Visit note: university space robotics laboratory

They need a six-legged wheel-and-claw space mining robot. It is a ground demonstrator that rolls over flat ground, walks over rough ground, and holds itself down where gravity is too weak to do so. Students will run and repair it. The first units are wanted for the next test campaign, and then about five a year, probably with changes after each campaign. It is a mid-priced research machine: cost matters, but a lost campaign costs them more.

What they asked for:

- Standing, rolling and gripping, it stays inside a 700 mm square of the test bin.
- It weighs at most 4.5 kg and carries 0.3 kg of samples on the body.
- It rolls at 0.3 m/s on the flat and climbs a 10° slope of packed simulant. Stones 60 mm high pass under the body.
- It grips rough rock and bonded simulant, and keeps its grip with the power off while the test rig carries its whole weight.
- The rig's single line comes from above and ends in a hook, which needs one eye over the robot's middle.
- The rig's tether ends in a four-pole M8 plug to IEC 61076-2-104. It carries a 12.6 V, 2 A charger and the stop loop.
- The on-board supply is 11.1 V, like their other robots.
- There is a stop at the operator's console and another on the robot, which must take a 100 N slap. After a stop, nothing moves until the operator deliberately starts it again.
- A worn foot is changed at the bench with hand tools.

The laboratory is dry and at room temperature, but the simulant is fine, abrasive and gets everywhere. Runs are short, and the tether can stay plugged in.

# The design

**Six legs, two kinds of foot**

The robot has to roll, walk and hold on. The obvious layout puts a wheel and a claw on every leg. A hub motor with its tyre weighs 0.17 kg and a claw module about 0.25 kg. Three more of each would add 1.26 kg to a robot that I estimate at 3.7 kg, which breaks the 4.5 kg limit. So I alternate three wheel legs with three anchor legs round a hexagon. Either set alone is a tripod around the centre of mass.

The 3.7 kg is a sum of links: body 1.06, hips 0.32, thighs 0.69, wheel feet 0.75 and anchor feet 0.90 kg. A rougher estimate gives 3.2 kg. I use the heavier figure for loads. With samples that makes 4.0 kg, or 39 N, and 13 N on each leg of a tripod.

Each leg has a swing, a lift and a knee. The swing also points the wheel, so no steering motor is needed. All 21 servos are one bought type with 345:1 metal gears, rated 0.98 N·m with a 2.9 N·m peak. Two of them lie tail to tail in the thigh, which sets its length: 2 × 31.5 mm plus a 1 mm gap gives 64 mm between axes. The foot is 149 mm from knee to ground for both kinds, 110 + 39 mm on a wheel leg.

**What the joints carry**

- Lift, standing on upright anchors: 13 N × 64 mm = 0.83 N·m, against 0.98 rated.
- Knee, on the 10° slope: the slope pulls with 39 N × sin 10° = 6.8 N, or 2.3 N a wheel. The most tucked-in wheel touches 41 mm inboard of its knee and 141 mm below it. 13 N × 41 mm + 2.3 N × 141 mm = 0.86 N·m.
- Swing, across the same slope: 2.3 N × 89 mm = 0.2 N·m.
- Wheels: three at 0.25 N·m on a 39 mm radius push with 19 N, against 6.8 N.

A leg stretched out level is another matter: 13 N × 212 mm = 2.8 N·m, about the servo's peak. The controller must keep loaded feet near their knees.

An arm on the output disc alone would leave the servo's bearings to take 13 N × 114 mm = 1.5 N·m of tilt at the hip. I carry every leg joint on both sides, with a brass bush on the servo's idle stub. The two hip arms, 39 mm apart, then take the tilt as a 38 N couple. The arms are flat 2 mm aluminium on a milled 6061 cross whose lips locate them, so nothing is bent and the spacing comes from one machined piece.

At the knee the disc drives a printed cheek. Four brass sleeves take the screws' preload and pass on the torque. At peak that is 2.9 N·m / (4 × 7 mm) = 104 N each, or 10 MPa on the 5 × 2 mm seat in the PETG.

**Three claws from one servo**

A servo for each claw would be simple, but these servos have no brake, and the grip must survive without power. Instead one servo turns a disc with three cranks. Each crank works a spatial chain that moves a cross block radially by 9 mm and swings a lever arm 40 mm high through 13°. The cranks run 9° past dead centre and stop on lugs under the cover, where the claw springs hold them.

Rock is uneven, so one claw will catch before the others. Each lever is therefore split: a driven arm pushes the claw through a preloaded spring 17.5 mm above the pivot. The points lie 41 mm below it. The spring's 31 N lets a claw give at 31 × 17.5 / 41 = 13 N, and its 67 N limits the grip to about 28 N, while the arm goes on. I estimate 0.87 N·m at the disc with all three caught, still to be tested.

Each claw has nine sprung spines of hardened 420 stainless, leaning 20° toward the anchor's middle. A long head guides each one in a drilled bore. A felt wiper closes the bores against dust. An anchor's 27 spines share 13 N, about 0.5 N each, which uses less than half of their 4 mm travel.

**Making five a year**

Tooling would never pay back, and the laboratory will want changes. Plates, hip arms and flat links are laser-cut, and their fitted holes are drilled or reamed. Thighs, brackets, forks, cages and levers are printed in PETG, with the layers of thighs, brackets and levers along the load. Screws that are undone often go into metal threads. At the wheel, the screws squeeze clamp, axle, seat and insert, all metal, so the plastic can't creep under them.

**Body, supply and the rig**

Two 2 mm plates, 230 mm across flats, sandwich the six swing servos. Boards sit on a tray that closes the body from below. The battery has its own box behind two screws. A 115 mm opening in the top lets a hand reach the plugs.

A printed sample box covers that opening. Two screws hold it, and it slips out sideways under the slack bridle. The underside of its floor stands 4 mm over the plate, because the battery's leads arch about 1.5 mm above it. Its round wall, 36 mm high, leans in beside the ropes and holds 0.22 litres, where an upright wall between them would leave 0.13.

All 24 drives at rated torque draw 22 A, so the main fuse is 30 A. Chaining the servos would put up to four stalled ones, 10.8 A, through a 3 A plug. Each leg instead gets one AWG 18 trunk behind a 10 A fuse, with splices that give each servo a lead of its own. Trunks are held at the body, hip and thigh, with a loop at each joint.

The rig's hook takes one eye. Its two rope loops turn in four acetal thimbles in the top plate and cross beneath it. Both stop buttons lie in series in a loop that holds a latch on. Opening the loop drops the actuator supply, and only a start command restores it.

Assembly starts on the bottom plate with servos, trunks, spacers and walls, then the top plate. Legs, tray and battery follow, then the sample box, which goes down between the bridle's ropes before their ferrule is swaged on. A foot comes off with four side screws, its plug and whatever ties or clips hold its lead.

**Against the brief**

- 700 mm square: met. A spread anchor reaches 117 + 50 + 64 + 57 = 288 mm from the centre, and a raised wheel at most 326 mm. Even two of those opposite each other make 652 mm. A stretched leg passes 350 mm, so the controller must respect the limit.
- Mass: open. The model comes to about 3.7 kg with the sample box, but the brakes aren't in it. The limit leaves them 0.8 kg, the knee on the slope only 4.0 kg × (0.98 / 0.86 − 1) = 0.56 kg, so their mass must be checked against that.
- Samples, 0.3 kg: met for samples that weigh 0.3 / 0.22 = 1.4 kg a litre or more as they lie; lighter ones fill the box first, so their density must be asked. The joints' loads include them.
- Walking on rough ground: to be tested. A step can put more than 13 N on one leg.
- Speed: to be tested under load. π × 78 mm × 100 rpm = 0.41 m/s at 12 V, so about 0.38 m/s at 11.1 V. Drag and a low battery may take a fifth of that; if they take more, the motors need a faster gear.
- Slope: to be tested. With the load shared evenly, the knee has 12% to spare. A lone wheel on the downhill side can carry half the weight, though, and tucked in as above it needs 20 N × 41 mm + 2.3 N × 141 mm = 1.1 N·m, more than the rated torque. The controller must first bring that wheel out to 20 mm inboard of its knee, which takes 0.74 N·m there and at most 20 N × 44 mm = 0.88 N·m at the lift. Traction in simulant is open too.
- Stones: missed in part. The belly clears 101 mm and the leads' loops about 80 mm, but the raised anchors hang only 18 mm up, and the wheel forks leave at most 47 mm between their tracks. A wider stone must be driven round. For the others, the controller must carry the anchors more than 60 mm up, in a pose still to be worked out. Will the laboratory accept the detour?
- Grip without power: the mechanism locks, but play in the chains uses up part of the 9°. Both the lock and the hold on rock are to be tested.
- Hook: open. One eye, about 8 mm wide, stands over the middle. I need the hook's thickness, and the ferrule must be proof-loaded.
- Tether and 11.1 V: met. The four-pole M8 socket takes the charger's 2 A, against 4 A rated, and the stop loop; the battery is an 11.1 V pack.
- Stops: missed in part. The drives stay off until the start command, but a standing robot can sag, so not everything keeps still. Lifts, knees and wheels need brakes that close when the supply drops, but the thigh has no room for them. Their place and mass, the joint loads with both, and whether the swings and claws need them too have to be worked out. A 100 N slap puts about 27 MPa into the 4 mm panel if it is printed solid; this is to be tested.
- Foot change with hand tools: met, with a 2 mm hex key and cutters for the ties.
- Dust: missed for now. The sample box closes the top opening. The joints have no boots, which is to be tested, and the side walls end short of the servos. Those gaps must be closed too, but plugs and trunks stand in half of them and the hips swing close past, so the shape of the covers has to be worked out. The top plate's 24 open 2 mm holes need plugs.
- Cost: not costed; this must be done before release.
- Next campaign: open. I need its date, to set against the work on brakes and covers.

Without brakes, a stop lets a standing robot sag. That can trap a hand, so I don't accept it. Other weak spots stay open. With every drive at rated torque, 2.2 Ah lasts six minutes; is a run shorter? No leg has a roll axis, so an anchor can't follow a sideways slope; the tilt that its spines' 4 mm travel takes up must be worked out, and more needs a roll joint. Opening is not sprung: a claw stuck in rock takes the servo's torque directly, so the controller must limit it. The sample box has no lid, so a robot that tips over spills it; does the laboratory need one?

I haven't put the brakes or the covers for the gaps into the model that follows. Both, the costing, the laboratory's answers and proof that the joints reach the anchors' pose hold up its release.

design.py (build123d, millimetres) builds the pieces and their assembly, and ends with product, the parts list, where each made piece names the folder of its shop programs. Its other words: bodies: what moves as one, the first standing still; joins: how the copies of a body hold; joints: a tree, each at 0 in the pose drawn; flexible: thin and springy; stops: copies that meet at the end of a range; loops: pins that close a linkage; springs: their two ends; cables: drawn only; order: each copy with the way it comes from, and how far; show: about six seconds of the product at work; digs: goes into the ground; yearly: how many are made in a year; spec: the ratings, loads, sizes and flows of such a product; drives: what moves each axis; tools: tool points with their payload; balances: it walks, flies, swims or balances. Part 1 of 3:

FILE: design.py
"""Six-legged space mining robot: three wheel legs and three claw anchor legs on a hexagonal body."""

from collections import defaultdict
from math import acos, asin, atan2, cos, degrees, hypot, radians, sin, tan

from build123d import *


# ---------------------------------------------------------------- sizes

# Skeleton
LEG_PLANE = 125  # middle of the body above the floor
SWING_R = 117  # body centre to swing axis
HIP_L = 50  # swing axis to lift axis
THIGH_L = 64  # lift axis to knee
WHEEL_AT = 110  # knee to axle
SWING_RANGE, LIFT_RANGE = 60, 75
KNEE_STRAIGHT, ANCHOR_FOLD, WHEEL_FOLD = 12, 132, 138  # the knee folds until the anchor's cover or the fork's crown nears the thigh

# Stance: name, corner of the body, heading, slope of the foot, foot module (an anchor's side, or 0 for a wheel)
LEGS = [
    ("front", -90, -64, -103, -1),
    ("front right", -30, -18, -112, 0),
    ("rear right", 30, 2, -83, 1),
    ("rear", 90, 121, -101, 0),
    ("rear left", 150, 146, -86, 1),
    ("front left", 210, 184, -107, 0),
]

# Screws; they are locked by a dry nylon patch, since liquid lock cracks PETG
M2_CLEAR, M2_SINK, M2_5_CLEAR, M3_CLEAR = 2.4, 4.5, 2.9, 3.4
INSERT_D, INSERT_L, INSERT_HOLE = 4, 5, 7.5

# Bus servo; output disc with 4 x M3 on a 14 mm circle, 25-tooth spline
SERVO_NOSE, SERVO_TAIL, SERVO_W, SERVO_H = 13.5, 31.5, 24, 30
SERVO_NOSE_R, SERVO_BAND = 8, 14
HORN_D, HORN_T, HORN_FACE, HORN_PCD, SPLINE_D = 20, 3, 18.5, 14, 5.9
STUB_D, STUB_FACE, STUB_TAP = 12, 18, 7
CASE_ROWS, CASE_Y, CASE_TAP, CASE_GRIP = (17, 27.5), 8.5, 5.5, 2  # M2 holes in both faces
SOCKET_X, SOCKET_Z, SOCKET_DEPTH = 3, 10.5, 3
PLUG_W, PLUG_T, PLUG_L, PLUG_PITCH = 9, 3.5, 7, 2.5
BUSH_D, BUSH_L, BUSH_FLANGE, BUSH_FLANGE_T, BUSH_BORE = 5.92, 3.4, 9, 0.6, 3.2

# Leg harness
TRUNK_D, CORE_D = 2, 1.4  # silicone cores of AWG 18 and AWG 22
SPLICE_W, SPLICE_T, SPLICE_L = 16, 3.5, 14
LEAD_D, TIE_W, TIE_T = 2.5, 2.5, 1  # a wheel's lead
P_CLIP_W, P_CLIP_T, P_CLIP_TAB = 6, 0.5, 4
P_CLIPS = {"Trunk clip": (3 * TRUNK_D, TRUNK_D), "Lead clip": (LEAD_D, LEAD_D)}
TRUNK_CLIP = (("lower", 1), 90)  # the hip screw that it goes under, and its turn
LEAD_CLIPS = {"front right": (("left", -1), -90), "rear": (("right", -1), 180), "front left": (("left", -1), -90)}
LEAD_EXITS = {"front right": -1, "rear": -1, "front left": 1}  # the end of the axle that a wheel's lead leaves
TRUNK_AT, TRUNK_HOLE, TRUNK_BORE, TRUNK_SLIT, TRUNK_TURN = (11, 20), 9, 6.2, 2.5, -60  # where a trunk leaves the bottom plate, from the swing axis
MR30_W, MR30_T, MR30_H, MR30_PITCH, MR30_PIN = 12, 5.4, 17, 3.5, 1.8

# Body
BODY_AF, OPENING_AF, PLATE_T, CORNER_R = 230, 115, 2, 5
HATCH_AF, HATCH_R, TRAY_AF, TRAY_T, TRAY_SCREW_R = 166, 20, 182, 1.2, 99
GROMMET_D, GROMMET_LIP, GROMMET_BORE, GROMMET_Z = 6, 1.5, 2.5, 10
SPACER_R, SPACER_Y, SPACER_AF = 103, 21.5, 5.5
SIDE_L, SIDE_T, SIDE_OUT, SIDE_PLAY, EYE_D = 56, 2, 5, 0.2, 10
LEAD_SIDES = (0, 60, 240)  # where the wheels' leads enter
STOP_D, STOP_L, STOP_TAG, STOP_TAG_PITCH, STOP_WALL, STOP_SIDE = 16, 22, 7, 5, 4, 120
INLET_SIDE, INLET_Y, JACK_D, JACK_L = 180, 8, 8, 13
ROCKER_BEZEL, ROCKER_BODY, ROCKER_TAG, ROCKER_TAG_PITCH, ROCKER_PLAY = (21, 15), (19, 12.7, 11), 6, 7, 0.3
BRIDLE_HOLES, BRIDLE_H, ROPE_D = [(64, 0), (10, -70)], 112, 1  # 0.8 mm stainless rope in a nylon coat
ROPE_STOP_D, ROPE_STOP_L, ROPE_STOP_PLAY = 4.4, 3, 0.5
THIMBLE_SEAT, THIMBLE_D, THIMBLE_FLANGE, THIMBLE_FLANGE_T, THIMBLE_BORE, THIMBLE_R, THIMBLE_MOUTH = 6, 6.08, 9.5, 2.5, 2.6, 3, (0.4, 0.7)
DECK_HOLES, DECK_HOLE_D = [(77, 0), (79, 22.5), (79, -22.5), (103, 0)], 2  # along each side
FERRULE_L, INLINE_L = 10, 14
STANDOFF_D, STANDOFF_L, BOARD_T, BOARD_EDGE, BOARD_CORNER = 4.2, 8, 1.6, 4, 2
BOARDS = {  # centre and size
    "Servo board": ((38, 4), (68, 66)),
    "Controller board": ((-21, 0), (48, 58)),
    "Wheel board": ((-20, -52), (64, 44)),
    "Regulator board": ((-64, 0), (36, 44)),
}
XT60_AT, XT60_W, XT60_T, XT60_H, XT60_PITCH, XT60_PIN = (-8, 8), 16, 8, 16, 7.2, 4.5
LEG_SOCKETS = {end + side: (x, y) for end, y in (("front", -27), ("rear", 27)) for side, x in ((" left", -18), ("", -3), (" right", 12))}  # on the servo board
BATTERY, BATTERY_AT, BATTERY_PAD = (76, 34, 27), (7, 59.5), 1  # a short 3S pack, set to one side of the stop button's tags
BOX_ROOM, BOX_WALL, BOX_FLOOR, BOX_FLANGE, BOX_LIP, BOX_PLAY = (78, 37), 1.6, 2, 4, 2, 0.4
BOX_H, BOX_SILL, BOX_CHEEK, BOX_SCREWS, BOX_EAR = 24, 6, 9, 96, 10
STRAP_X, STRAP_W, STRAP_T = 19, 12, 1
SAMPLE_AF, SAMPLE_BAY, SAMPLE_RISE, SAMPLE_FLOOR, SAMPLE_H = 122, 112, 4, 2, 42  # the bay under the floor clears the leads
SAMPLE_R, SAMPLE_WALL, SAMPLE_SCREW_R, SAMPLE_EAR, SAMPLE_NOTCH = (55, 36), 1.8, 74, 10, 5.8  # the wall leans in beside the bridle's ropes

# Hip: four flat arms on a cross
HIP_T, HIP_W, HIP_TIP, HIP_TIP_R, PIVOT_D = 2, 23, 12, 4, 6
HIP_SLOT_X, HIP_SLOT = 12.5, (14, 3)
CROSS_T, CROSS_W, CROSS_R, CROSS_BORE, CROSS_LIP = 8, 16, 3.5, 18, 1
HIP_SCREW_Y, HIP_SCREW_HOLE, HIP_TAP, HIP_DRILL = 5, 3.2, 7, 8

# Thigh
THIGH_W, THIGH_ROOF, THIGH_SKIRT, THIGH_BACK, THIGH_PLAY = 35, 2.2, 14, 8, 0.1
LEAD_SLOT = (11.5, 4.5)
EAR_X, EAR_L, EAR_GROOVE = 37, 9, 0.6  # an ear under each skirt takes a cable tie

# Foot bracket: x runs down from the knee, z to the front
FOOT_TOP, FOOT_L, FOOT_DEPTH, CHEEK_T, FRONT_T, FRONT_R = 21, 56, 39, 2.5, 2, 2.2
LOOP_X, LOOP_L, LOOP_W = -14.5, 29, 7
MOUNT_X, MOUNT_Z, SPIGOT_L, SPIGOT_PLAY = 50, 11.5, 11, 0.1
SLEEVE_D, SLEEVE_SEAT = 5, 4.97  # the disc screws clamp brass sleeves, whose flanks pass the knee's torque to the cheek

# Wheel foot
TYRE_D, TYRE_W, TYRE_R, RIM_D, RIM_W = 78, 34, 9, 56, 30
AXLE_D, AXLE_AF = 6, 5
FORK_IN, FORK_OUT, FORK_W, CROWN_T = 18, 27, 22, 10
CLAMP_W, CLAMP_T, CLAMP_SCREWS, CLAMP_GAP = 10, 5, 14, 0.5
SEAT_T, SEAT_SLOT, SEAT_HOLE = 10, 6.1, 3.2
FORK_TIE_X, FORK_TIE_NOTCH = 87, 1

# Anchor: z runs up from the top of the cover, x toward a pillar
COVER_D, COVER_T, PILLAR_R, PILLAR_D = 83, 5, 36.5, 9.6
PILLAR_TIE_Z = -16
FLOOR_Z, FLOOR_T, LUG_W, WELL_T, WELL_H = -52, 4.5, 7.6, 1.8, 22.5
CLAWS, CLAW_RANGE, OVERRUN = (60, 180, 300), 64, 9  # the cranks stop past dead centre by more than the chains' side play, so the claw springs hold them without power
DISC_D, DISC_T, DISC_BORE, DISC_COUNTERBORE, CRANK_R = 31, 4, 5, 6, 12.5
CRANK_D, CRANK_SHOULDER, CRANK_HEAD, EYE = 4, 3, 7, 6.4
STAR_D, STAR_HUB, STAR_BOSS, STAR_H = 30, 16.6, 3, 6
LINK1_L, LINK1_T, LINK1_BIG = 16, 2.5, 8
LINK2_L, LINK2_END, LINK2_W, LINK2_PLAY, LINK2_WEB, LINK2_THROAT = 7.5, 3.5, 10, 0.3, 2.7, 3.7
LINK3_L, LINK3_T, LINK3_BIG = 10, 6, 10.6
PIN_D, PIN_HOLE, PIN_HEAD, PIN_HEAD_T = 3, 3.1, 5, 1
CLIP_D, CLIP_T, CLIP_GROOVE, PIN_END = 2.3, 0.6, 0.7, 1.2  # DIN 6799
BEARING_D, BEARING_W, BEARING_RING, BEARING_SEAT, FLANGE_D, FLANGE_T = 7, 3, 4.3, 6.99, 8.1, 0.8  # F683, one from each side
CLEVIS_D, CLEVIS_L, COTTER_AT = 2.94, 14, 11  # ISO 2341 B
LEVER_R, LEVER_ARM, LEVER_T, LEVER_W, LEVER_PLAY = 38.5, 40, 9, 20, 0.4
PIVOT_IN = 6  # the pivot lies this far inboard of the lever, and inboard of every point: closing draws the points 9.5 mm in and 0.8 to 1.9 mm down
LEVER_SILL, LEVER_LINTEL, TAIL_X, TAIL_ROOT, TAIL_H = -7, 5.7, -0.5, 12, 24
ARM_W, ARM_BACK, ARM_HEEL, ARM_EYE, ARM_FORK, ARM_NECK = 13.6, -12.5, 3, 8.6, 8.6, 32.5
GIVE = 14  # how far a caught claw can stay behind its arm: more than the arm's whole swing of 13 degrees
GRIP_Z, GRIP_POCKET, GRIP_FLOOR = 17.5, 10.5, 1.6
HUMP_X, HUMP_Z = -15, 10  # the arm's back stands out behind the spring's pocket, above the cage's floor
GRIP_D, GRIP_WIRE, GRIP_COILS, GRIP_FREE = 10, 1.3, 5, 19.8  # claw spring, 9 N/mm: a claw gives at 13 N and grips with 28 N at most
PRONG_Y, PRONG_T, PRONG_BOLTS = 6, 2.5, (-6, 1)
PAD_Z, PAD_L, PAD_W, PAD_T, PAD_EDGE_R = -71, 32, 38, 11, 4
BOSS_X, BOSS_W, BOSS_H = (-11, 6), 23, 8
LIMIT_X, LIMIT_L, LIMIT_W, LIMIT_T, LIMIT_HOLE = 3, 19, 31, 0.8, 2.8
LIMIT_SCREWS, LIMIT_PLAY, LIMIT_RIM, BLOCK_T = [(-2.5, 6), (-2.5, -6)], 0.3, 1.2, 15
WIPER_X, WIPER_L, WIPER_W, WIPER_T, WIPER_POCKET = 6, 10, 29, 1, 0.9
SPINE_ROWS, SPINE_PITCH, SPINE_RAKE, SPINE_TRAVEL = ((3.8, 4), (8.3, 5)), 6, 20, 4  # each row's place and count; the points lean toward the anchor's middle
SPINE_D, SPINE_L, SPINE_ROOT, FACETS, FACET_ANGLE = 1.6, 9.5, 0.3, (0, 120, 240), 20  # three ground facets meet in a point of 0.02 radius or less
SPINE_HEAD, SPINE_HEAD_T, SPINE_STEM, SPINE_BORE = 3.35, 5.5, 2.2, 3.5
SPRING_D, SPRING_WIRE, SPRING_COILS, SPRING_L, SPRING_FREE = 3, 0.2, 7, 6.5, 9.2  # 0.29 to 0.71 N: a third of the robot's weight presses an anchor's 27 spines 1.7 mm in

# Sizes that follow
CASE_FACE = SERVO_H / 2
PLATE_FACE = CASE_FACE + PLATE_T
TRAY_Z = -PLATE_FACE - TRAY_T
BOARD_Z = TRAY_Z + STANDOFF_L
HIP_END = (HIP_L + CROSS_T) / 2 - CROSS_LIP
HIP_SCREW_X = (HIP_L - CROSS_LIP) / 2
LIFT_AXIS = Pos(HIP_L, 0, 0) * Rot(-90, 0, 0) * Rot(0, 0, 180)
CHEEK_FACE = HORN_FACE + CHEEK_T
HORN_HOLES = [(HORN_PCD / 2 * cos(radians(a)), HORN_PCD / 2 * sin(radians(a))) for a in range(45, 360, 90)]
CASE_HOLES = [(x, y) for x in CASE_ROWS for y in (-CASE_Y, CASE_Y)]
TAIL_HOLES = CASE_HOLES[2:]
HIP_ARMS = {"upper": Pos(), "lower": Rot(180, 0, 0), "left": LIFT_AXIS, "right": LIFT_AXIS * Rot(180, 0, 0)}  # seen from the body
HIP_SCREWS = {(arm, s): at * Pos(HIP_SCREW_X, s * HIP_SCREW_Y, HORN_FACE) for arm, at in HIP_ARMS.items() for s in (1, -1)}
SEAT_X = WHEEL_AT + AXLE_AF / 2 - CLAMP_GAP - SEAT_T  # where the fork's arms end
EAR_Z, EAR_Y = -SERVO_W / 2 - TIE_T - 0.1 - SPLICE_T / 2, CASE_FACE + THIGH_PLAY
EAR_T = THIGH_W / 2 - EAR_GROOVE - EAR_Y
BOX_L, BOX_W = (size + 2 * BOX_WALL for size in BOX_ROOM)
BOX_NUTS = [(BATTERY_AT[0] + s * BOX_SCREWS / 2, BATTERY_AT[1]) for s in (1, -1)]
THIMBLES = [(s * x, s * y) for x, y in BRIDLE_HOLES for s in (1, -1)]
STOP_OUT = BODY_AF / 2 - SPACER_R  # the stop's panel is flush with the plates' edges, and its whole head stands beyond them
BORES = [Pos(x, (k - (count - 1) / 2) * SPINE_PITCH, WIPER_POCKET - BLOCK_T) * Rot(0, SPINE_RAKE, 0) for x, count in SPINE_ROWS for k in range(count)]  # their mouths
SPINE_SEAT = SPINE_HEAD / 2 * tan(radians(SPINE_RAKE)) + (WIPER_T - WIPER_POCKET) / cos(radians(SPINE_RAKE))
SPINES = [bore * Pos(0, 0, SPINE_SEAT) for bore in BORES]
SPINE_BORE_L = SPINE_SEAT + SPINE_HEAD_T + SPRING_L
STEM_L = SPRING_L - SPINE_TRAVEL
SPINE_TIPS = [Rot(0, 0, claw) * Pos(LEVER_R, 0, PAD_Z) * spine * Pos(0, 0, -SPINE_L) for claw in CLAWS for spine in SPINES]
GRIP_SEAT = Pos(HUMP_X + GRIP_FLOOR, 0, GRIP_Z) * Rot(0, 90, 0)
GRIP_L = LEVER_T / 2 - HUMP_X - 2 * GRIP_FLOOR
BEARING_FACE = LINK3_T / 2 + FLANGE_T
DISC_Z = FLOOR_Z + CASE_FACE + HORN_FACE
LINK_Z = DISC_Z + DISC_T + CRANK_SHOULDER / 2  # links 1, 2 and 3 push in this one plane
LINK3_SLOPE = degrees(asin((LINK_Z - FLOOR_Z - LEVER_ARM) / LINK3_L))
LINK2_R = LEVER_R - LINK3_L * cos(radians(LINK3_SLOPE)) - LINK2_L
CRANK_ANGLE = degrees(acos((CRANK_R**2 + LINK2_R**2 - LINK1_L**2) / (2 * CRANK_R * LINK2_R)))
OPEN, SHUT = (round(CRANK_ANGLE + OVERRUN - back, 1) for back in (CLAW_RANGE, 0))
LINK1_ANGLE = degrees(asin(CRANK_R * sin(radians(CRANK_ANGLE)) / LINK1_L))
PIVOT_GRIP, SHAFT_GRIP = LEVER_W + LEVER_PLAY, ARM_W + LEVER_PLAY
FORK_Y = (FORK_IN + FORK_OUT) / 2
SIDES = range(0, 360, 60)
ON_FACE = (Align.CENTER, Align.CENTER, Align.MIN)
UNDER_FACE = (Align.CENTER, Align.CENTER, Align.MAX)


def turned(points):
    """A half section of (radius, z) points, to revolve about Z."""
    with BuildSketch(Plane.XZ) as half:
        Polygon(*points, align=None)
    return half.sketch


def at_y(y):
    """The plane at y whose sketch axes are x and z."""
    return Plane.XZ.offset(-y)


def facing_y(x, y, z):
    """A place at (x, y, z) whose z axis points sideways, away from y = 0."""
    return Pos(x, y, z) * Rot(-90 if y > 0 else 90, 0, 0)


def shanks_at(z):
    """Where the spines' axes cross that level of the spine block."""
    return [(bore.position.X + (z - bore.position.Z) * tan(radians(SPINE_RAKE)), bore.position.Y) for bore in BORES]


def board_holes(name):
    w, h = BOARDS[name][1]
    return [(i * (w / 2 - BOARD_EDGE), j * (h / 2 - BOARD_EDGE)) for i in (-1, 1) for j in (-1, 1)]


CORNERS = [Rot(0, 0, leg[1]) * Pos(SWING_R, 0, 0) * Rot(0, 0, 180) for leg in LEGS]
BOTTOM_SCREWS, TOP_SCREWS = ([tuple((c * Pos(x, y)).position)[:2] for c in CORNERS for x, y in holes] for holes in (CASE_HOLES, TAIL_HOLES))
SPACERS = [Rot(0, 0, a) * Pos(SPACER_R, y, 0) for a in SIDES for y in (-SPACER_Y, SPACER_Y)]
TRUNK_EXITS = [c * Pos(*TRUNK_AT) * Rot(0, 0, 150) for c in CORNERS]  # x points to the nearest edge
THIGH_SCREWS = {s: [facing_y(x, s * (CASE_FACE + CASE_GRIP), z) for row, z in TAIL_HOLES for x in (row, THIGH_L - row)] for s in (1, -1)}
TRAY_SCREWS = [tuple((Rot(0, 0, a) * Pos(TRAY_SCREW_R, 0)).position)[:2] for a in SIDES]
SAMPLE_NUTS = [tuple((Rot(0, 0, a) * Pos(SAMPLE_SCREW_R, 0)).position)[:2] for a in (30, 210)]
STANDOFFS = [(cx + x, cy + y) for name, ((cx, cy), _) in BOARDS.items() for x, y in board_holes(name)]


# ---------------------------------------------------------------- body


def deck_outline(axis_hole, way_out):
    """What the top and bottom plates share: the hexagon, the swing axes and the spacers' holes."""
    with BuildSketch() as deck:
        RegularPolygon(BODY_AF / 2, 6, major_radius=False, rotation=30)
        fillet(deck.vertices(), CORNER_R)
        with Locations(*CORNERS):
            Circle(axis_hole / 2, mode=Mode.SUBTRACT)
            Rectangle(HORN_D, way_out, align=(Align.MAX, Align.CENTER), mode=Mode.SUBTRACT)  # a servo slides out here with its disc off
        with Locations(*SPACERS):
            Circle(M3_CLEAR / 2, mode=Mode.SUBTRACT)
    return deck.sketch


def make_top_plate():
    with BuildPart() as plate:
        with BuildSketch():
            add(deck_outline(HORN_D + 1, SPLINE_D + 1))
            with BuildSketch(mode=Mode.SUBTRACT) as opening:
                RegularPolygon(OPENING_AF / 2, 6, major_radius=False, rotation=30)
                fillet(opening.vertices(), 2)
            with PolarLocations(0, 6), Locations(*DECK_HOLES):
                Circle(DECK_HOLE_D / 2, mode=Mode.SUBTRACT)
            with Locations(*THIMBLES):
                Circle(THIMBLE_SEAT / 2, mode=Mode.SUBTRACT)
            with Locations(*SAMPLE_NUTS):
                Circle(STANDOFF_D / 2, mode=Mode.SUBTRACT)  # clinch nuts
        extrude(amount=PLATE_T)
        with Locations(*[(x, y, PLATE_T) for x, y in TOP_SCREWS]):
            CounterSinkHole(M2_CLEAR / 2, M2_SINK / 2, counter_sink_angle=90)
    return plate.part


def make_bridle_thimble():
    """Pressed into the top plate from below, whose underside is at z = 0. The rope turns on its rounded bore, and pulls the flange against the plate."""
    throat, spigot, flange = THIMBLE_BORE / 2, THIMBLE_D / 2, THIMBLE_FLANGE / 2
    with BuildPart() as thimble:
        with BuildSketch(Plane.XZ) as half:
            Polygon((throat, -THIMBLE_FLANGE_T), (flange, -THIMBLE_FLANGE_T), (flange, 0), (spigot, 0), (spigot, PLATE_T - 0.3), (spigot - 0.3, PLATE_T),
                    (throat + THIMBLE_MOUTH[0], PLATE_T), (throat, PLATE_T - THIMBLE_MOUTH[1]), align=None)
            fillet(half.vertices().group_by(Axis.Y)[0].sort_by(Axis.X)[0], THIMBLE_R)
        revolve(axis=Axis.Z)
    return thimble.part


def make_bottom_plate():
    with BuildPart() as plate:
        with BuildSketch():
            add(deck_outline(STUB_D + 1, STUB_D + 1))
            with BuildSketch(mode=Mode.SUBTRACT) as hatch:
                RegularPolygon(HATCH_AF / 2, 6, major_radius=False)
                fillet(hatch.vertices(), HATCH_R)
            with Locations(*TRAY_SCREWS):
                Circle(STANDOFF_D / 2, mode=Mode.SUBTRACT)  # clinch nuts
            with Locations(*TRUNK_EXITS):  # the trunk goes edgewise through the slit, and a split grommet closes round it
                Circle(TRUNK_HOLE / 2, mode=Mode.SUBTRACT)
                Rectangle(2 * TRUNK_HOLE, TRUNK_SLIT, align=(Align.MIN, Align.CENTER), mode=Mode.SUBTRACT)
        extrude(amount=PLATE_T)
        with Locations(*[Pos(x, y, 0) * Rot(180, 0, 0) for x, y in BOTTOM_SCREWS]):
            CounterSinkHole(M2_CLEAR / 2, M2_SINK / 2, counter_sink_angle=90)
    return plate.part


def make_tray():
    """Closes the hatch from below and carries the boards; the battery box goes in through its window."""
    with BuildPart() as tray:
        with BuildSketch() as plan:
            RegularPolygon(TRAY_AF / 2, 6, major_radius=False)
            fillet(plan.vertices(), CORNER_R)
            with Locations(*TRAY_SCREWS):
                Circle(M3_CLEAR / 2, mode=Mode.SUBTRACT)
            with Locations(*STANDOFFS, *BOX_NUTS):
                Circle(STANDOFF_D / 2, mode=Mode.SUBTRACT)
            with Locations(BATTERY_AT):
                RectangleRounded(BOX_L + BOX_PLAY, BOX_W + BOX_PLAY, BOX_WALL + 1, mode=Mode.SUBTRACT)
        extrude(amount=TRAY_T)
    return tray.part


def make_battery_box():
    """Its flange bears under the tray at z = 0. The end walls stop the pack and guard its corners; the sills stand above the edges of tray and hatch."""
    floor = BOX_FLOOR - BOX_FLANGE
    with BuildPart() as box:
        with BuildSketch():
            RectangleRounded(BOX_L + 2 * BOX_LIP, BOX_W + 2 * BOX_LIP, BOX_WALL + BOX_LIP + 1)
            SlotCenterToCenter(BOX_SCREWS, BOX_EAR)
            with GridLocations(BOX_SCREWS, 0, 2, 1):
                Circle(M3_CLEAR / 2, mode=Mode.SUBTRACT)
            with GridLocations(2 * STRAP_X, (BOX_ROOM[1] + BATTERY[1]) / 2, 2, 2):
                Rectangle(STRAP_W + 1, (BOX_ROOM[1] - BATTERY[1]) / 2, mode=Mode.SUBTRACT)
        extrude(amount=-BOX_FLANGE)
        with BuildSketch():
            RectangleRounded(BOX_L, BOX_W, BOX_WALL + 1)
        extrude(amount=BOX_H)
        chamfer(box.edges().group_by(Axis.Z)[-1], 0.8)
        with BuildSketch(Plane.XY.offset(floor)):
            RectangleRounded(*BOX_ROOM, 1)
        extrude(amount=BOX_H - floor, mode=Mode.SUBTRACT)
        with Locations((0, 0, BOX_SILL)):
            Box(BOX_ROOM[0] - 2 * BOX_CHEEK, 2 * BOX_W, BOX_H, align=ON_FACE, mode=Mode.SUBTRACT)
        with BuildSketch(Plane.YZ), Locations((0, BOX_H)):  # the leads' notch, at both ends so that the box fits either way round
            RectangleRounded(BOX_ROOM[1] - 2 * BOX_CHEEK, BOX_H - BOX_SILL, 3)
        extrude(amount=BOX_L, both=True, mode=Mode.SUBTRACT)
    return box.part


def make_sample_box():
    """Stands on the top plate at z = 0 and closes its opening; notches clear the bridle's rope stops."""
    floor, (low, high) = SAMPLE_RISE + SAMPLE_FLOOR, SAMPLE_R
    with BuildPart() as box:
        with BuildSketch():
            RegularPolygon(SAMPLE_AF / 2, 6, major_radius=False, rotation=30)
            SlotCenterToCenter(2 * SAMPLE_SCREW_R, SAMPLE_EAR, rotation=30)
            with Locations(*SAMPLE_NUTS):
                Circle(M3_CLEAR / 2, mode=Mode.SUBTRACT)
            with Locations(*THIMBLES):
                Circle(SAMPLE_NOTCH, mode=Mode.SUBTRACT)
        extrude(amount=floor)
        with BuildSketch():
            RegularPolygon(SAMPLE_BAY / 2, 6, major_radius=False, rotation=30)
        extrude(amount=SAMPLE_RISE, mode=Mode.SUBTRACT)
        revolve(turned([(low - SAMPLE_WALL, floor), (low, floor), (high, SAMPLE_H), (high - SAMPLE_WALL, SAMPLE_H)]), Axis.Z)
    return box.part


def side_wall(panel_hole=None, thickness=SIDE_T, face=SIDE_OUT, length=SIDE_L, hole_y=0):
    """A wall with two eyes that drop over the spacers; it has a notch for a grommet, or a hole for a panel part."""
    height, eye = SERVO_H - SIDE_PLAY, EYE_D / 2 - 0.3
    with BuildPart() as wall:
        with BuildSketch():
            with Locations((face - thickness / 2, 0)):
                RectangleRounded(thickness, length, 0.6)
            if face - thickness > eye:  # webs carry a wall that stands off its eyes
                with GridLocations(0, length - thickness, 1, 2):
                    Rectangle(face - thickness / 2, thickness, align=(Align.MIN, Align.CENTER))
            with GridLocations(0, 2 * SPACER_Y, 1, 2):
                Circle(eye)
                RegularPolygon(SPACER_AF / 2 + 0.15, 6, major_radius=False, mode=Mode.SUBTRACT)
        extrude(amount=height)
        with BuildSketch(Plane.YZ):
            if panel_hole:
                with Locations((hole_y, CASE_FACE)):
                    Circle(panel_hole / 2 + 0.2)
            else:
                with Locations((0, height)):
                    SlotCenterToCenter(2 * (height - CASE_FACE - GROMMET_Z), GROMMET_D, rotation=90)
        extrude(amount=face + 1, mode=Mode.SUBTRACT)
    return wall.part


def make_side_plate():
    return side_wall()


def make_stop_panel():
    return side_wall(STOP_D, STOP_WALL, STOP_OUT, 2 * SPACER_Y + STOP_WALL)


def make_inlet_panel():
    """Takes the tether's socket and the main switch."""
    with BuildPart() as panel:
        add(side_wall(JACK_D, hole_y=-INLET_Y))
        with BuildSketch(Plane.YZ.offset(SIDE_OUT)), Locations((INLET_Y, CASE_FACE)):
            Rectangle(ROCKER_BODY[1] + ROCKER_PLAY, ROCKER_BODY[0] + ROCKER_PLAY)
        extrude(amount=-SIDE_T, mode=Mode.SUBTRACT)
    return panel.part


def bare_board(name):
    with BuildPart() as board:
        with BuildSketch():
            RectangleRounded(*BOARDS[name][1], BOARD_CORNER)
            with Locations(*board_holes(name)):
                Circle(1.6, mode=Mode.SUBTRACT)
        extrude(amount=BOARD_T)
    return board.part


def make_servo_board():
    with BuildPart() as board:
        add(bare_board("Servo board"))
        with Locations(XT60_AT), GridLocations(XT60_PITCH, 0, 2, 1):
            Hole(XT60_PIN / 2)
        with Locations(*LEG_SOCKETS.values()), GridLocations(MR30_PITCH, 0, 3, 1):
            Hole(MR30_PIN / 2)
    return board.part


def make_controller_board():
    return bare_board("Controller board")


def make_wheel_board():
    return bare_board("Wheel board")


def make_regulator_board():
    return bare_board("Regulator board")


# ---------------------------------------------------------------- leg


def cross_outline():
    span = 2 * (HORN_FACE + CROSS_LIP)
    with BuildSketch() as outline:
        Rectangle(span, CROSS_W)
        Rectangle(CROSS_W, span)
        fillet(outline.vertices().sort_by_distance((0, 0, 0))[:4], CROSS_R)
        Circle(CROSS_BORE / 2, mode=Mode.SUBTRACT)
    return outline.sketch


def make_hip_cross():
    """From the swing axis. Each limb's end seats an arm, which butts on a lip and is held by two screws."""
    with BuildPart() as cross:
        with BuildSketch(Plane.YZ.offset(HIP_L / 2)):
            add(cross_outline())
        extrude(amount=CROSS_T / 2, both=True)
        with Locations(*HIP_ARMS.values()), Locations((0, 0, HORN_FACE)):
            Box(2 * HIP_END, HIP_W, HIP_T, align=ON_FACE, mode=Mode.SUBTRACT)
        with Locations(*HIP_SCREWS.values()):
            Cylinder(1.5, HIP_TAP, align=UNDER_FACE, mode=Mode.SUBTRACT)  # M3
            Cylinder(1.25, HIP_DRILL, align=UNDER_FACE, mode=Mode.SUBTRACT)
    return cross.part


def make_hip_idler_arm():
    """Runs on the idler bush."""
    with BuildPart() as arm:
        with BuildSketch() as plan:
            with Locations((-HIP_TIP, 0)):
                Rectangle(HIP_TIP + HIP_END, HIP_W, align=(Align.MIN, Align.CENTER))
            fillet(plan.vertices().group_by(Axis.X)[0], HIP_TIP_R)
            fillet(plan.vertices().group_by(Axis.X)[-1], (HIP_W - CROSS_W) / 2)
            Circle(PIVOT_D / 2, mode=Mode.SUBTRACT)
            with Locations((HIP_SLOT_X, 0)):
                SlotOverall(*HIP_SLOT, mode=Mode.SUBTRACT)
            with Locations((HIP_SCREW_X, HIP_SCREW_Y), (HIP_SCREW_X, -HIP_SCREW_Y)):
                Circle(HIP_SCREW_HOLE / 2, mode=Mode.SUBTRACT)
        extrude(amount=HIP_T)
    return arm.part


def make_hip_disc_arm():
    """The same arm, with holes for the output disc's screws."""
    with BuildPart() as arm:
        add(make_hip_idler_arm())
        with Locations(*HORN_HOLES):
            Hole(M3_CLEAR / 2)
    return arm.part


def make_idler_bush():
    bore, sleeve, flange, top = BUSH_BORE / 2, BUSH_D / 2, BUSH_FLANGE / 2, BUSH_L + BUSH_FLANGE_T
    with BuildPart() as bush:
        revolve(turned([(bore, 0), (sleeve - 0.3, 0), (sleeve, 0.3), (sleeve, BUSH_L), (flange, BUSH_L), (flange, top), (bore, top)]), Axis.Z)
    return bush.part


def make_thigh():
    """A channel over two servos that lie tail to tail; its roof wraps round the knee."""
    room_top, room_end = SERVO_W / 2 + THIGH_PLAY, THIGH_L + SERVO_NOSE + THIGH_PLAY
    lip = SERVO_W / 2 - SERVO_NOSE_R
    with BuildPart() as thigh:
        with BuildSketch(Plane.XZ) as side:
            with Locations((-THIGH_BACK, -THIGH_SKIRT)):
                Rectangle(THIGH_BACK + room_end + THIGH_ROOF, THIGH_SKIRT + room_top + THIGH_ROOF, align=Align.MIN)
            fillet(side.vertices().group_by(Axis.X)[-1].sort_by(Axis.Y)[-1], SERVO_NOSE_R + THIGH_ROOF)
        extrude(amount=THIGH_W / 2, both=True)
        with BuildSketch(Plane.XZ), Locations((EAR_X, EAR_Z - SPLICE_T / 2)):
            RectangleRounded(EAR_L, EAR_L, 2, align=(Align.CENTER, Align.MIN))
        extrude(amount=EAR_Y + EAR_T, both=True)
        chamfer(thigh.edges().filter_by(Plane.XZ).filter_by(lambda e: e.center().Z > 0 and e.center().X > 0 and e.position_at(0).Y == e.position_at(1).Y), 0.8)
        with BuildSketch(Plane.XZ) as room:
            with Locations((room_end, room_top)):
                Rectangle(2 * THIGH_L, SERVO_H, align=Align.MAX)
            fillet(room.vertices().group_by(Axis.X)[-1].sort_by(Axis.Y)[-1], SERVO_NOSE_R)
        extrude(amount=CASE_FACE + THIGH_PLAY, both=True, mode=Mode.SUBTRACT)
        with BuildSketch(Plane.XZ):  # the discs and stubs enter from below
            with Locations((0, -THIGH_SKIRT), (THIGH_L, -THIGH_SKIRT)):
                SlotCenterToCenter(2 * THIGH_SKIRT, HORN_D + 1, rotation=90)
            with Locations((THIGH_L, lip)):
                Rectangle(SERVO_H, SERVO_H, align=(Align.MIN, Align.MAX))
        extrude(amount=THIGH_W, both=True, mode=Mode.SUBTRACT)
        with BuildSketch():
            with Locations((SOCKET_X, SOCKET_Z), (THIGH_L - SOCKET_X, SOCKET_Z)):
                RectangleRounded(*LEAD_SLOT, 1)
        extrude(amount=SERVO_W, mode=Mode.SUBTRACT)
        with Locations((EAR_X, 0, EAR_Z + SPLICE_T / 2)):  # the ties' eyes, and grooves that keep them clear of the foot bracket
            Box(TIE_W + 0.5, THIGH_W, TIE_T + 0.4, align=ON_FACE, mode=Mode.SUBTRACT)
            with GridLocations(0, THIGH_W, 1, 2):
                Box(TIE_W + 0.5, 2 * EAR_GROOVE, SPLICE_T, align=UNDER_FACE, mode=Mode.SUBTRACT)
        with Locations(*THIGH_SCREWS[1], *THIGH_SCREWS[-1]):
            CounterSinkHole(M2_CLEAR / 2, M2_SINK / 2, depth=5, counter_sink_angle=90)
            Cylinder(M2_SINK / 2, CASE_GRIP, align=ON_FACE, mode=Mode.SUBTRACT)
    return thigh.part


def make_foot_bracket():
    """Two cheeks and a front wall; the cheek at +y takes the output disc."""
    with BuildPart() as foot:
        with BuildSketch(Plane.XZ) as side:
            with Locations((-FOOT_TOP, 0)):
                Rectangle(FOOT_TOP + FOOT_L, FOOT_DEPTH, align=(Align.MIN, Align.CENTER))
            fillet(side.vertices().group_by(Axis.X)[0], 4)
            with Locations((LOOP_X, 0)):
                RectangleRounded(LOOP_W, LOOP_L, 2.5, mode=Mode.SUBTRACT)
            with Locations((MOUNT_X, MOUNT_Z), (MOUNT_X, -MOUNT_Z)):
                Circle(M3_CLEAR / 2, mode=Mode.SUBTRACT)
            with Locations((11, 13.5), (11, -13.5)):
                SlotOverall(12, 3, mode=Mode.SUBTRACT)
            Circle(PIVOT_D / 2 + 0.15, mode=Mode.SUBTRACT)
        extrude(amount=CHEEK_FACE, both=True)
        with BuildSketch(Plane.YZ) as plan:
            Rectangle(2 * CHEEK_FACE, FOOT_DEPTH)
            fillet(plan.vertices().group_by(Axis.Y)[-1], FRONT_R)
        extrude(amount=FOOT_L, both=True, mode=Mode.INTERSECT)
        with BuildSketch(Plane.XZ):  # the room between the cheeks, and the window over the front wall
            with Locations((FOOT_L, FOOT_DEPTH / 2 - FRONT_T)):
                Rectangle(FOOT_L, FOOT_DEPTH, align=Align.MAX)
            Rectangle(2 * FOOT_TOP, 2 * FOOT_DEPTH, align=(Align.MAX, Align.CENTER))
        extrude(amount=HORN_FACE, both=True, mode=Mode.SUBTRACT)
        with BuildSketch(Plane.XZ):  # disc side
            with Locations(*HORN_HOLES):
                Circle(SLEEVE_SEAT / 2)
            with Locations((26, 0)):
                RectangleRounded(7, 24, 2.5)
        extrude(amount=-SERVO_H, mode=Mode.SUBTRACT)
        with BuildSketch(at_y(CHEEK_FACE)):
            Circle(HORN_D / 2 + 0.2)
        extrude(amount=CHEEK_T - HIP_T, mode=Mode.SUBTRACT)
        with BuildSketch(Plane.XZ):  # idler side
            with Locations((13, 0)):
                SlotOverall(14, 6)
        extrude(amount=SERVO_H, mode=Mode.SUBTRACT)
        with BuildSketch():
            with Locations((41, 11)):
                SlotOverall(7, 3, rotation=90)
        extrude(amount=FOOT_DEPTH, mode=Mode.SUBTRACT)
    return foot.part


SPIGOT_W, SPIGOT_DEPTH = 2 * (HORN_FACE - SPIGOT_PLAY), FOOT_DEPTH - 2 * FRONT_T - 0.4


def make_wheel_fork():
    """In the foot bracket's coordinates: a spigot, a crown and two arms that end in the axle seats' inserts."""
    with BuildPart() as fork:
        with BuildSketch() as front:
            Polygon((FOOT_L, 0), (FOOT_L, CHEEK_FACE), (FOOT_L + CROWN_T - 2, FORK_OUT), (SEAT_X, FORK_OUT), (SEAT_X, FORK_IN), (FOOT_L + CROWN_T, FORK_IN), (FOOT_L + CROWN_T, 0), align=None)
            mirror(about=Plane.XZ)
            fillet(front.vertices().filter_by(lambda v: abs(v.X - FOOT_L - CROWN_T) < 0.1 and abs(v.Y) > 1), 4)
        extrude(amount=FOOT_DEPTH / 2, both=True)
        with BuildSketch(Plane.XZ):
            Polygon((FOOT_L, 0), (FOOT_L, FOOT_DEPTH / 2), (FOOT_L + 3, FOOT_DEPTH / 2), (FOOT_L + 2 * CROWN_T, FORK_W / 2), (SEAT_X, FORK_W / 2), (SEAT_X, 0), align=None)
            mirror(about=Plane.XZ)
        extrude(amount=FORK_OUT, both=True, mode=Mode.INTERSECT)
        with BuildSketch(Plane.YZ.offset(FOOT_L)):
            RectangleRounded(SPIGOT_W, SPIGOT_DEPTH, 1)
        extrude(amount=-SPIGOT_L)
        chamfer(fork.edges().group_by(Axis.X)[0], 0.8)
        with BuildSketch(Plane.YZ.offset(FOOT_L)):
            RectangleRounded(16, 24, 3)  # pocket
        extrude(amount=-SPIGOT_L, mode=Mode.SUBTRACT)
        with BuildSketch(Plane.XZ):  # notches for the lead's tie
            with Locations((FORK_TIE_X, -FORK_W / 2)):
                Trapezoid(TIE_W + 0.5 + 2 * FORK_TIE_NOTCH, FORK_TIE_NOTCH, 45, align=(Align.CENTER, Align.MIN))
            mirror(about=Plane.XZ)
        extrude(amount=FORK_OUT, both=True, mode=Mode.SUBTRACT)
        with Locations(*[facing_y(MOUNT_X, s * SPIGOT_W / 2, z) for s in (1, -1) for z in (MOUNT_Z, -MOUNT_Z)]):
            Cylinder(INSERT_D / 2, INSERT_HOLE, align=UNDER_FACE, mode=Mode.SUBTRACT)
        with Locations(Plane.YZ.offset(SEAT_X)), GridLocations(2 * FORK_Y, CLAMP_SCREWS, 2, 2):
            Cylinder(INSERT_D / 2, INSERT_HOLE, align=UNDER_FACE, mode=Mode.SUBTRACT)
    return fork.part


def make_axle_seat():
    """It stands on the inserts' faces at z = 0, so the screws squeeze clamp, axle, seat and inserts, and no plastic. Its side meets the shoulder of the axle's flat."""
    with BuildPart() as seat:
        with BuildSketch():
            Rectangle(FORK_W, CLAMP_W)
            with GridLocations(CLAMP_SCREWS, 0, 2, 1):
                Circle(SEAT_HOLE / 2, mode=Mode.SUBTRACT)
        extrude(amount=SEAT_T)
        with Locations((0, 0, SEAT_T + CLAMP_GAP)):
            Box(SEAT_SLOT, CLAMP_W, AXLE_AF, align=UNDER_FACE, mode=Mode.SUBTRACT)
    return seat.part


def make_axle_clamp():
    with BuildPart() as clamp:
        with BuildSketch():
            Rectangle(FORK_W, CLAMP_W)
            with GridLocations(CLAMP_SCREWS, 0, 2, 1):
                Circle(M3_CLEAR / 2, mode=Mode.SUBTRACT)
        extrude(amount=CLAMP_T)
    return clamp.part


# ---------------------------------------------------------------- anchor


def make_anchor_cover():
    with BuildPart() as cover:
        with BuildSketch():
            Circle(COVER_D / 2)
            with PolarLocations(PILLAR_R, 3):
                Circle(M3_CLEAR / 2, mode=Mode.SUBTRACT)
        extrude(amount=-COVER_T)
        chamfer(cover.edges().filter_by(GeomType.CIRCLE).group_by(SortBy.RADIUS)[-1], 0.6)
        with BuildSketch():
            RectangleRounded(SPIGOT_W, SPIGOT_DEPTH, 1)
        extrude(amount=SPIGOT_L)
        chamfer(cover.edges().group_by(Axis.Z)[-1], 0.8)
        with BuildSketch():
            RectangleRounded(16, 24, 3)  # pocket
        extrude(amount=SPIGOT_L, mode=Mode.SUBTRACT)
        with Locations(*[Pos(s * SPIGOT_W / 2, y, FOOT_L - MOUNT_X) * Rot(0, s * 90, 0) for s in (1, -1) for y in (MOUNT_Z, -MOUNT_Z)]):
            Cylinder(INSERT_D / 2, INSERT_HOLE, align=UNDER_FACE, mode=Mode.SUBTRACT)
        with Locations((0, 0, -COVER_T)):
            Cylinder(STAR_D / 2, STAR_BOSS, align=UNDER_FACE)
        with BuildSketch(Plane.XY.offset(-COVER_T)):  # three lugs stop the crank screws' heads at both ends of their swing
            flank = (120 - CLAW_RANGE) / 2
            with PolarLocations(CRANK_HEAD / 2 / sin(radians(flank)), 3, CLAWS[0] - OVERRUN - flank):
                Polygon((0, 0), *[(STAR_D, s * STAR_D * tan(radians(flank))) for s in (-1, 1)], align=None)
            Circle(STAR_HUB / 2)
            Circle(STAR_D / 2, mode=Mode.INTERSECT)
        extrude(amount=-STAR_H)
    return cover.part


def make_anchor_cage():
    """A three-cornered floor for the servo, three pillars, and a lug for each claw lever."""
    corner = PILLAR_D / 2 + 0.4
    with BuildPart() as cage:
        with BuildSketch(Plane.XY.offset(FLOOR_Z)) as floor:
            RegularPolygon(PILLAR_R + 2 * corner, 3)
            fillet(floor.vertices(), corner)
            add(servo_outline(-WELL_T - 0.4))
            Circle(STUB_D / 2 + 0.15, mode=Mode.SUBTRACT)
        extrude(amount=-FLOOR_T)
        with BuildSketch(Plane.XY.offset(FLOOR_Z)):
            with PolarLocations(PILLAR_R, 3):
                Circle(PILLAR_D / 2)
        extrude(amount=-FLOOR_Z - COVER_T)
        extrude(Pos(0, 0, FLOOR_Z) * (servo_outline(-WELL_T) - servo_outline(-0.2)), amount=WELL_H)  # the well takes the servo's torque
        for claw in CLAWS:
            with BuildSketch(Plane.XZ.rotated((0, 0, claw))):
                with Locations((LEVER_R - PIVOT_IN, FLOOR_Z)):
                    Circle(FLOOR_T)
                    Polygon((0, FLOOR_T), (-9, FLOOR_T), (-14, 0), (-14, -FLOOR_T), (0, -FLOOR_T), align=None)
                    Circle(PIN_HOLE / 2, mode=Mode.SUBTRACT)
            extrude(amount=LUG_W / 2, both=True)
        with Locations((0, 0, -COVER_T)), PolarLocations(PILLAR_R, 3):
            Cylinder(INSERT_D / 2, INSERT_HOLE, align=UNDER_FACE, mode=Mode.SUBTRACT)
        with Locations(*[Pos(x, y, FLOOR_Z - CASE_GRIP) * Rot(180, 0, 0) for x, y in CASE_HOLES]):
            CounterSinkHole(M2_CLEAR / 2, M2_SINK / 2, depth=FLOOR_T, counter_sink_angle=90)
            Cylinder(M2_SINK / 2, FLOOR_T, align=ON_FACE, mode=Mode.SUBTRACT)
    return cage.part


def make_drive_disc():
    with BuildPart() as disc:
        with BuildSketch():
            Circle(DISC_D / 2)
            Circle(DISC_BORE / 2, mode=Mode.SUBTRACT)
            with PolarLocations(CRANK_R, 3):
                Circle(1.5, mode=Mode.SUBTRACT)  # M3
        extrude(amount=DISC_T)
        with Locations(*[(x, y, DISC_T) for x, y in HORN_HOLES]):
            CounterBoreHole(M3_CLEAR / 2, DISC_COUNTERBORE / 2, DISC_T - HIP_T)
    return disc.part


def tapered_link(length, thickness, big, bore):
    """A pin's eye at the origin and a big end at x = length."""
    lean = asin((big - EYE) / 2 / length)
    flank = [(x - d / 2 * sin(lean), d / 2 * cos(lean)) for x, d in ((0, EYE), (length, big))]
    with BuildPart() as link:
        with BuildSketch():
            Polygon(*[(x, -y) for x, y in flank], *flank[::-1], align=None)
            Circle(EYE / 2)
            Circle(PIN_D / 2, mode=Mode.SUBTRACT)
            with Locations((length, 0)):
                Circle(big / 2)
                Circle(bore / 2, mode=Mode.SUBTRACT)
        extrude(amount=thickness)
    return link.part


def make_link_1():
    return tapered_link(LINK1_L, LINK1_T, LINK1_BIG, CRANK_D)


def make_link_2():
    """The cross block: a fork with an upright pin for link 1, and a fork with a level pin for link 3."""
    with BuildPart() as link:
        with BuildSketch() as plan:
            with Locations((LINK2_L / 2, 0)):
                Rectangle(LINK2_L + 2 * LINK2_END, LINK2_W)
            fillet(plan.vertices().group_by(Axis.X)[0], 3)
            Circle(PIN_D / 2, mode=Mode.SUBTRACT)
            with Locations((LINK2_WEB, 0)):
                RectangleRounded(3 * LINK2_L, LINK3_T + LINK2_PLAY, 2.2, align=(Align.MIN, Align.CENTER), mode=Mode.SUBTRACT)
        extrude(amount=LINK2_W / 2, both=True)
        with BuildSketch(Plane.XZ):
            with Locations((LINK2_L, 0)):
                Circle(PIN_D / 2)
            with Locations((LINK2_THROAT, 0)):
                Rectangle(2 * LINK2_L, LINK1_T + LINK2_PLAY, align=(Align.MAX, Align.CENTER))
        extrude(amount=LINK2_W, both=True, mode=Mode.SUBTRACT)
    return link.part


def make_link_3():
    return tapered_link(LINK3_L, LINK3_T, LINK3_BIG, BEARING_SEAT)


def make_lever_arm():
    """The driven half of link 4. The claw spring holds its heel down on the lever's sill; its slanted front ends the give."""
    half, chin = LEVER_T / 2, TAIL_H + 2
    front = [((TAIL_X + PIVOT_IN) / cos(radians(GIVE)) - z * tan(radians(GIVE)) - PIVOT_IN, z) for z in (0, chin)]
    with BuildPart() as arm:
        with BuildSketch(Plane.XZ) as side:
            Polygon((ARM_BACK, LEVER_SILL), (ARM_BACK + ARM_HEEL, LEVER_SILL), (2 - PIVOT_IN, -ARM_EYE / 2), *front, (half, ARM_NECK - 2), (half, LEVER_ARM), (-half, LEVER_ARM),
                    (-half, ARM_NECK), (HUMP_X, chin), (HUMP_X, HUMP_Z), (ARM_BACK, LEVER_LINTEL), align=None)
            fillet(side.vertices().filter_by_position(Axis.Y, chin - 0.1, chin + 0.1), 1)
            with Locations((0, LEVER_ARM)):
                Circle(half)
        extrude(amount=ARM_W / 2, both=True)
        with BuildSketch(Plane.YZ):  # forks for the cage's lug and for link 3
            with Locations((0, LEVER_LINTEL)):
                RectangleRounded(LUG_W + LEVER_PLAY, LEVER_W, 0.8, align=(Align.CENTER, Align.MAX))
            with Locations((0, ARM_NECK + 1)):
                RectangleRounded(ARM_FORK, LEVER_W, 0.8, align=(Align.CENTER, Align.MIN))
        extrude(amount=LEVER_W, both=True, mode=Mode.SUBTRACT)
        with Locations(*[facing_y(0, s * (BEARING_FACE + 0.1), LEVER_ARM) for s in (1, -1)]):
            Cone(BEARING_RING / 2, BEARING_RING / 2 + 0.6, 0.6, align=ON_FACE)  # bosses for the bearings' inner rings
        with Locations(GRIP_SEAT):
            Cylinder(GRIP_POCKET / 2, GRIP_L, align=ON_FACE, mode=Mode.SUBTRACT)
        with BuildSketch(Plane.XZ), Locations((-PIVOT_IN, 0), (0, LEVER_ARM)):
            Circle(PIN_HOLE / 2)
        extrude(amount=LEVER_W, both=True, mode=Mode.SUBTRACT)
    return arm.part


def make_claw_lever():
    """The gripping half of link 4, about the same pivot: a tail for the claw spring, a window for the arm and the cage's lug, and two prongs for the spine block."""
    half, toe, shoulder = LEVER_T / 2, PAD_Z - FLOOR_Z + 0.3, PAD_Z - FLOOR_Z + BOSS_H + 0.2
    with BuildPart() as lever:
        with BuildSketch(Plane.XZ):
            Polygon((half, TAIL_H), (TAIL_X, TAIL_H), (TAIL_X, TAIL_ROOT), (-half - PIVOT_IN, 2), (ARM_BACK, LEVER_SILL), (ARM_BACK, shoulder), (PRONG_BOLTS[0] - 3.5, toe), (half, toe), align=None)
        extrude(amount=LEVER_W / 2, both=True)
        with BuildSketch(Plane.YZ):
            Polygon((0, shoulder), (PRONG_Y - PRONG_T / 2, shoulder), (PRONG_Y - PRONG_T / 2, toe), (PRONG_Y + PRONG_T / 2, toe), (PRONG_Y + PRONG_T / 2, shoulder), (LEVER_W / 2, shoulder),
                    (LEVER_W / 2, TAIL_ROOT), (ARM_W / 2, TAIL_H), (0, TAIL_H), align=None)
            mirror(about=Plane.YZ)
            with Locations((0, LEVER_SILL)):
                Rectangle(ARM_W + LEVER_PLAY, LEVER_LINTEL - LEVER_SILL, align=(Align.CENTER, Align.MIN), mode=Mode.SUBTRACT)
        extrude(amount=LEVER_W, both=True, mode=Mode.INTERSECT)
        with Locations((TAIL_X, 0, 0)):
            Box(LEVER_W, ARM_W + LEVER_PLAY, TAIL_H, align=(Align.MAX, Align.CENTER, Align.MIN), mode=Mode.SUBTRACT)
        with Locations(GRIP_SEAT):
            Cylinder(GRIP_POCKET / 2, GRIP_L, align=ON_FACE, mode=Mode.SUBTRACT)
        with BuildSketch(Plane.XZ):
            with Locations((-PIVOT_IN, 0)):
                Circle(PIN_HOLE / 2)
            with Locations(*[(x, PAD_Z - FLOOR_Z + BOSS_H / 2) for x in PRONG_BOLTS]):
                Circle(M2_5_CLEAR / 2)
        extrude(amount=LEVER_W, both=True, mode=Mode.SUBTRACT)
    return lever.part


def make_claw_spring():
    return ring(GRIP_D, GRIP_D - 2 * GRIP_WIRE, GRIP_L)  # the room that its coils take when fitted


def grooved_pin(grip):
    """A headed pin with a groove for a DIN 6799 clip; the head bears at z = 0."""
    r, head, groove, end = PIN_D / 2, PIN_HEAD / 2, CLIP_D / 2, -grip - CLIP_GROOVE - PIN_END
    with BuildPart() as pin:
        revolve(turned([(0, PIN_HEAD_T), (head, PIN_HEAD_T), (head, 0), (r, 0), (r, -grip), (groove, -grip), (groove, -grip - CLIP_GROOVE), (r, -grip - CLIP_GROOVE), (r, end + 0.3), (r - 0.3, end), (0, end)]), Axis.Z)
    return pin.part


def make_pivot_pin():
    return grooved_pin(PIVOT_GRIP)


def make_link_shaft():
    return grooved_pin(SHAFT_GRIP)

def make_spine_block():
    with BuildPart() as block:
        with BuildSketch():
            RectangleRounded(PAD_L, PAD_W, 2)
        extrude(amount=-PAD_T)
        with BuildSketch(Plane.XZ) as side:
            Rectangle(PAD_L, PAD_T, align=(Align.CENTER, Align.MAX))
            fillet(side.vertices().group_by(Axis.X)[-1].sort_by(Axis.Y)[-1], PAD_EDGE_R)
        extrude(amount=PAD_W, both=True, mode=Mode.INTERSECT)
        with BuildSketch(Plane.XZ) as boss:
            with Locations((BOSS_X[0], 0)):
                Rectangle(BOSS_X[1] - BOSS_X[0], BOSS_H, align=Align.MIN)
            fillet(boss.vertices().group_by(Axis.Y)[-1], 2)
            with Locations(*[(x, BOSS_H / 2) for x in PRONG_BOLTS]):
                Circle(M2_5_CLEAR / 2, mode=Mode.SUBTRACT)
        extrude(amount=BOSS_W / 2, both=True)
        with GridLocations(0, 2 * PRONG_Y, 1, 2):
            Box(PAD_L, PRONG_T + 0.3, BOSS_H, align=ON_FACE, mode=Mode.SUBTRACT)
        with BuildSketch(at_y(BOSS_W / 2)):  # nut traps
            with Locations(*[(x, BOSS_H / 2) for x in PRONG_BOLTS]):
                RegularPolygon(2.6, 6, major_radius=False, rotation=30)
        extrude(amount=2, mode=Mode.SUBTRACT)
        with BuildSketch(Plane.XY.offset(-PAD_T)):  # the sole
            add(limit_outline(LIMIT_PLAY + 2 * LIMIT_RIM))
        extrude(amount=PAD_T - BLOCK_T - LIMIT_T)
        with BuildSketch(Plane.XY.offset(-BLOCK_T)):  # a recess locates the limit plate
            add(limit_outline(LIMIT_PLAY))
        extrude(amount=-LIMIT_T, mode=Mode.SUBTRACT)
        with BuildSketch(Plane.XY.offset(-BLOCK_T)):
            add(wiper_outline())
        extrude(amount=WIPER_POCKET, mode=Mode.SUBTRACT)
        with Locations(*BORES), Locations((0, 0, -SPINE_SEAT)):
            Cylinder(SPINE_BORE / 2, SPINE_BORE_L + SPINE_SEAT, align=ON_FACE, mode=Mode.SUBTRACT)  # blind bores for springs and spines
        with Locations((0, 0, -BLOCK_T)), Locations(*LIMIT_SCREWS):
            Cylinder(INSERT_D / 2, INSERT_HOLE, align=ON_FACE, mode=Mode.SUBTRACT)
    return block.part


def limit_outline(oversize=0):
    with BuildSketch() as plan:
        with Locations((LIMIT_X, 0)):
            RectangleRounded(LIMIT_L + oversize, LIMIT_W + oversize, 2 + oversize / 2)
    return plan.sketch


def wiper_outline():
    with BuildSketch() as plan:
        with Locations((WIPER_X, 0)):
            RectangleRounded(WIPER_L, WIPER_W, 1.5)
    return plan.sketch


def make_limit_plate():
    """Keeps the wiper and the spines in. It guides nothing: its holes clear the shanks by 0.35 or more."""
    with BuildPart() as plate:
        with BuildSketch():
            add(limit_outline())
            with Locations(*shanks_at(-BLOCK_T - LIMIT_T / 2)):
                Circle(LIMIT_HOLE / 2, mode=Mode.SUBTRACT)
            with Locations(*LIMIT_SCREWS):
                Circle(M3_CLEAR / 2 + 0.1, mode=Mode.SUBTRACT)
        extrude(amount=LIMIT_T)
    return plate.part


def make_spine_wiper():
    """Felt that closes the bores, and wipes the grit off the shanks as they go in."""
    with BuildPart() as wiper:
        with BuildSketch():
            add(wiper_outline())
            with Locations(*shanks_at(WIPER_T / 2 - BLOCK_T)):
                Circle(SPINE_D / 2, mode=Mode.SUBTRACT)
        extrude(amount=WIPER_T)
    return wiper.part


def make_spine():
    """Point, shank, a long head that alone guides it in the block, and a stem that ends the travel; the head bears at z = 0."""
    r, head, stem, top = SPINE_D / 2, SPINE_HEAD / 2, SPINE_STEM / 2, SPINE_HEAD_T + STEM_L
    with BuildPart() as spine:
        revolve(turned([(0, -SPINE_L), (r, -SPINE_L), (r, -SPINE_ROOT), (r + SPINE_ROOT, 0), (head, 0), (head, SPINE_HEAD_T),
                        (stem, SPINE_HEAD_T), (stem, top), (0, top)]), Axis.Z)
        with Locations(*[Pos(0, 0, -SPINE_L) * Rot(0, 0, a) * Rot(0, FACET_ANGLE, 0) for a in FACETS]):
            Box(SPINE_D, 2 * SPINE_D, SPINE_L, align=(Align.MIN, Align.CENTER, Align.CENTER), mode=Mode.SUBTRACT)
    return spine.part


def make_spine_spring():
    return ring(SPRING_D, SPRING_D - 2 * SPRING_WIRE, SPRING_L)  # the room that its coils take when fitted


# ---------------------------------------------------------------- bought units


def ring(outer, inner, length, start=0):
    with BuildPart() as part:
        with BuildSketch(Plane.XY.offset(start)):
            Circle(outer / 2)
            Circle(inner / 2, mode=Mode.SUBTRACT)
        extrude(amount=length)
    return part.part


def servo_outline(inset=0):
    with BuildSketch() as plan:
        with Locations((inset - SERVO_NOSE, 0)):
            Rectangle(SERVO_NOSE + SERVO_TAIL - 2 * inset, SERVO_W - 2 * inset, align=(Align.MIN, Align.CENTER))
        fillet(plan.vertices().group_by(Axis.X)[0], SERVO_NOSE_R - inset)
        fillet(plan.vertices().group_by(Axis.X)[-1], 2.5 - inset)
    return plan.sketch


def plug_outline(oversize=0):
    """Three-pole bus plug, keyed by two cut corners."""
    with BuildSketch() as plan:
        Rectangle(PLUG_W + oversize, PLUG_T + oversize)
        chamfer(plan.vertices().group_by(Axis.X)[0], 0.8)
    return plan.sketch


SOCKETS = {s: facing_y(SOCKET_X, s * (SERVO_W / 2 - SOCKET_DEPTH), SOCKET_Z) for s in (1, -1)}
BODY_SPLICE = Location(Plane((-33, -SERVO_W / 2 - SPLICE_T / 2, 5), x_dir=(0, 0, 1), z_dir=(1, 0, 0)))  # on the swing servo's side, from its axis
THIGH_SPLICE = Location(Plane((EAR_X - SPLICE_L / 2, SPLICE_W / 2 - EAR_Y, EAR_Z), x_dir=(0, 1, 0), z_dir=(1, 0, 0)))  # under the thigh, against its right ear
EARS = {s: Location(Plane((EAR_X, s * EAR_Y, EAR_Z), x_dir=(0, -s, 0), z_dir=(1, 0, 0))) for s in (1, -1)}


def make_servo_frame():
    """The aluminium middle section of the case, which cools the motor."""
    with BuildPart() as frame:
        extrude(servo_outline() - servo_outline(1.2), amount=SERVO_BAND / 2, both=True)
    return frame.part


def make_servo_case():
    with BuildPart() as case:
        extrude(servo_outline(), amount=CASE_FACE, both=True)
        extrude(servo_outline() - servo_outline(1.2), amount=SERVO_BAND / 2, both=True, mode=Mode.SUBTRACT)
        Cylinder(STUB_D / 2, STUB_FACE, align=UNDER_FACE)
        with Locations((0, 0, -STUB_FACE)):
            Cylinder(1.5, STUB_TAP, align=ON_FACE, mode=Mode.SUBTRACT)
        Cylinder(3, CASE_FACE, align=ON_FACE, mode=Mode.SUBTRACT)
        with Locations((0, 0, 9)):
            Cylinder(7.5, 3.1, mode=Mode.SUBTRACT)
        with Locations(*[(x, y, s * (CASE_FACE - CASE_TAP / 2)) for x, y in CASE_HOLES for s in (1, -1)]):
            Cylinder(1, CASE_TAP, mode=Mode.SUBTRACT)
        for socket in SOCKETS.values():
            extrude(socket * plug_outline(), amount=SOCKET_DEPTH, mode=Mode.SUBTRACT)
    return case.part
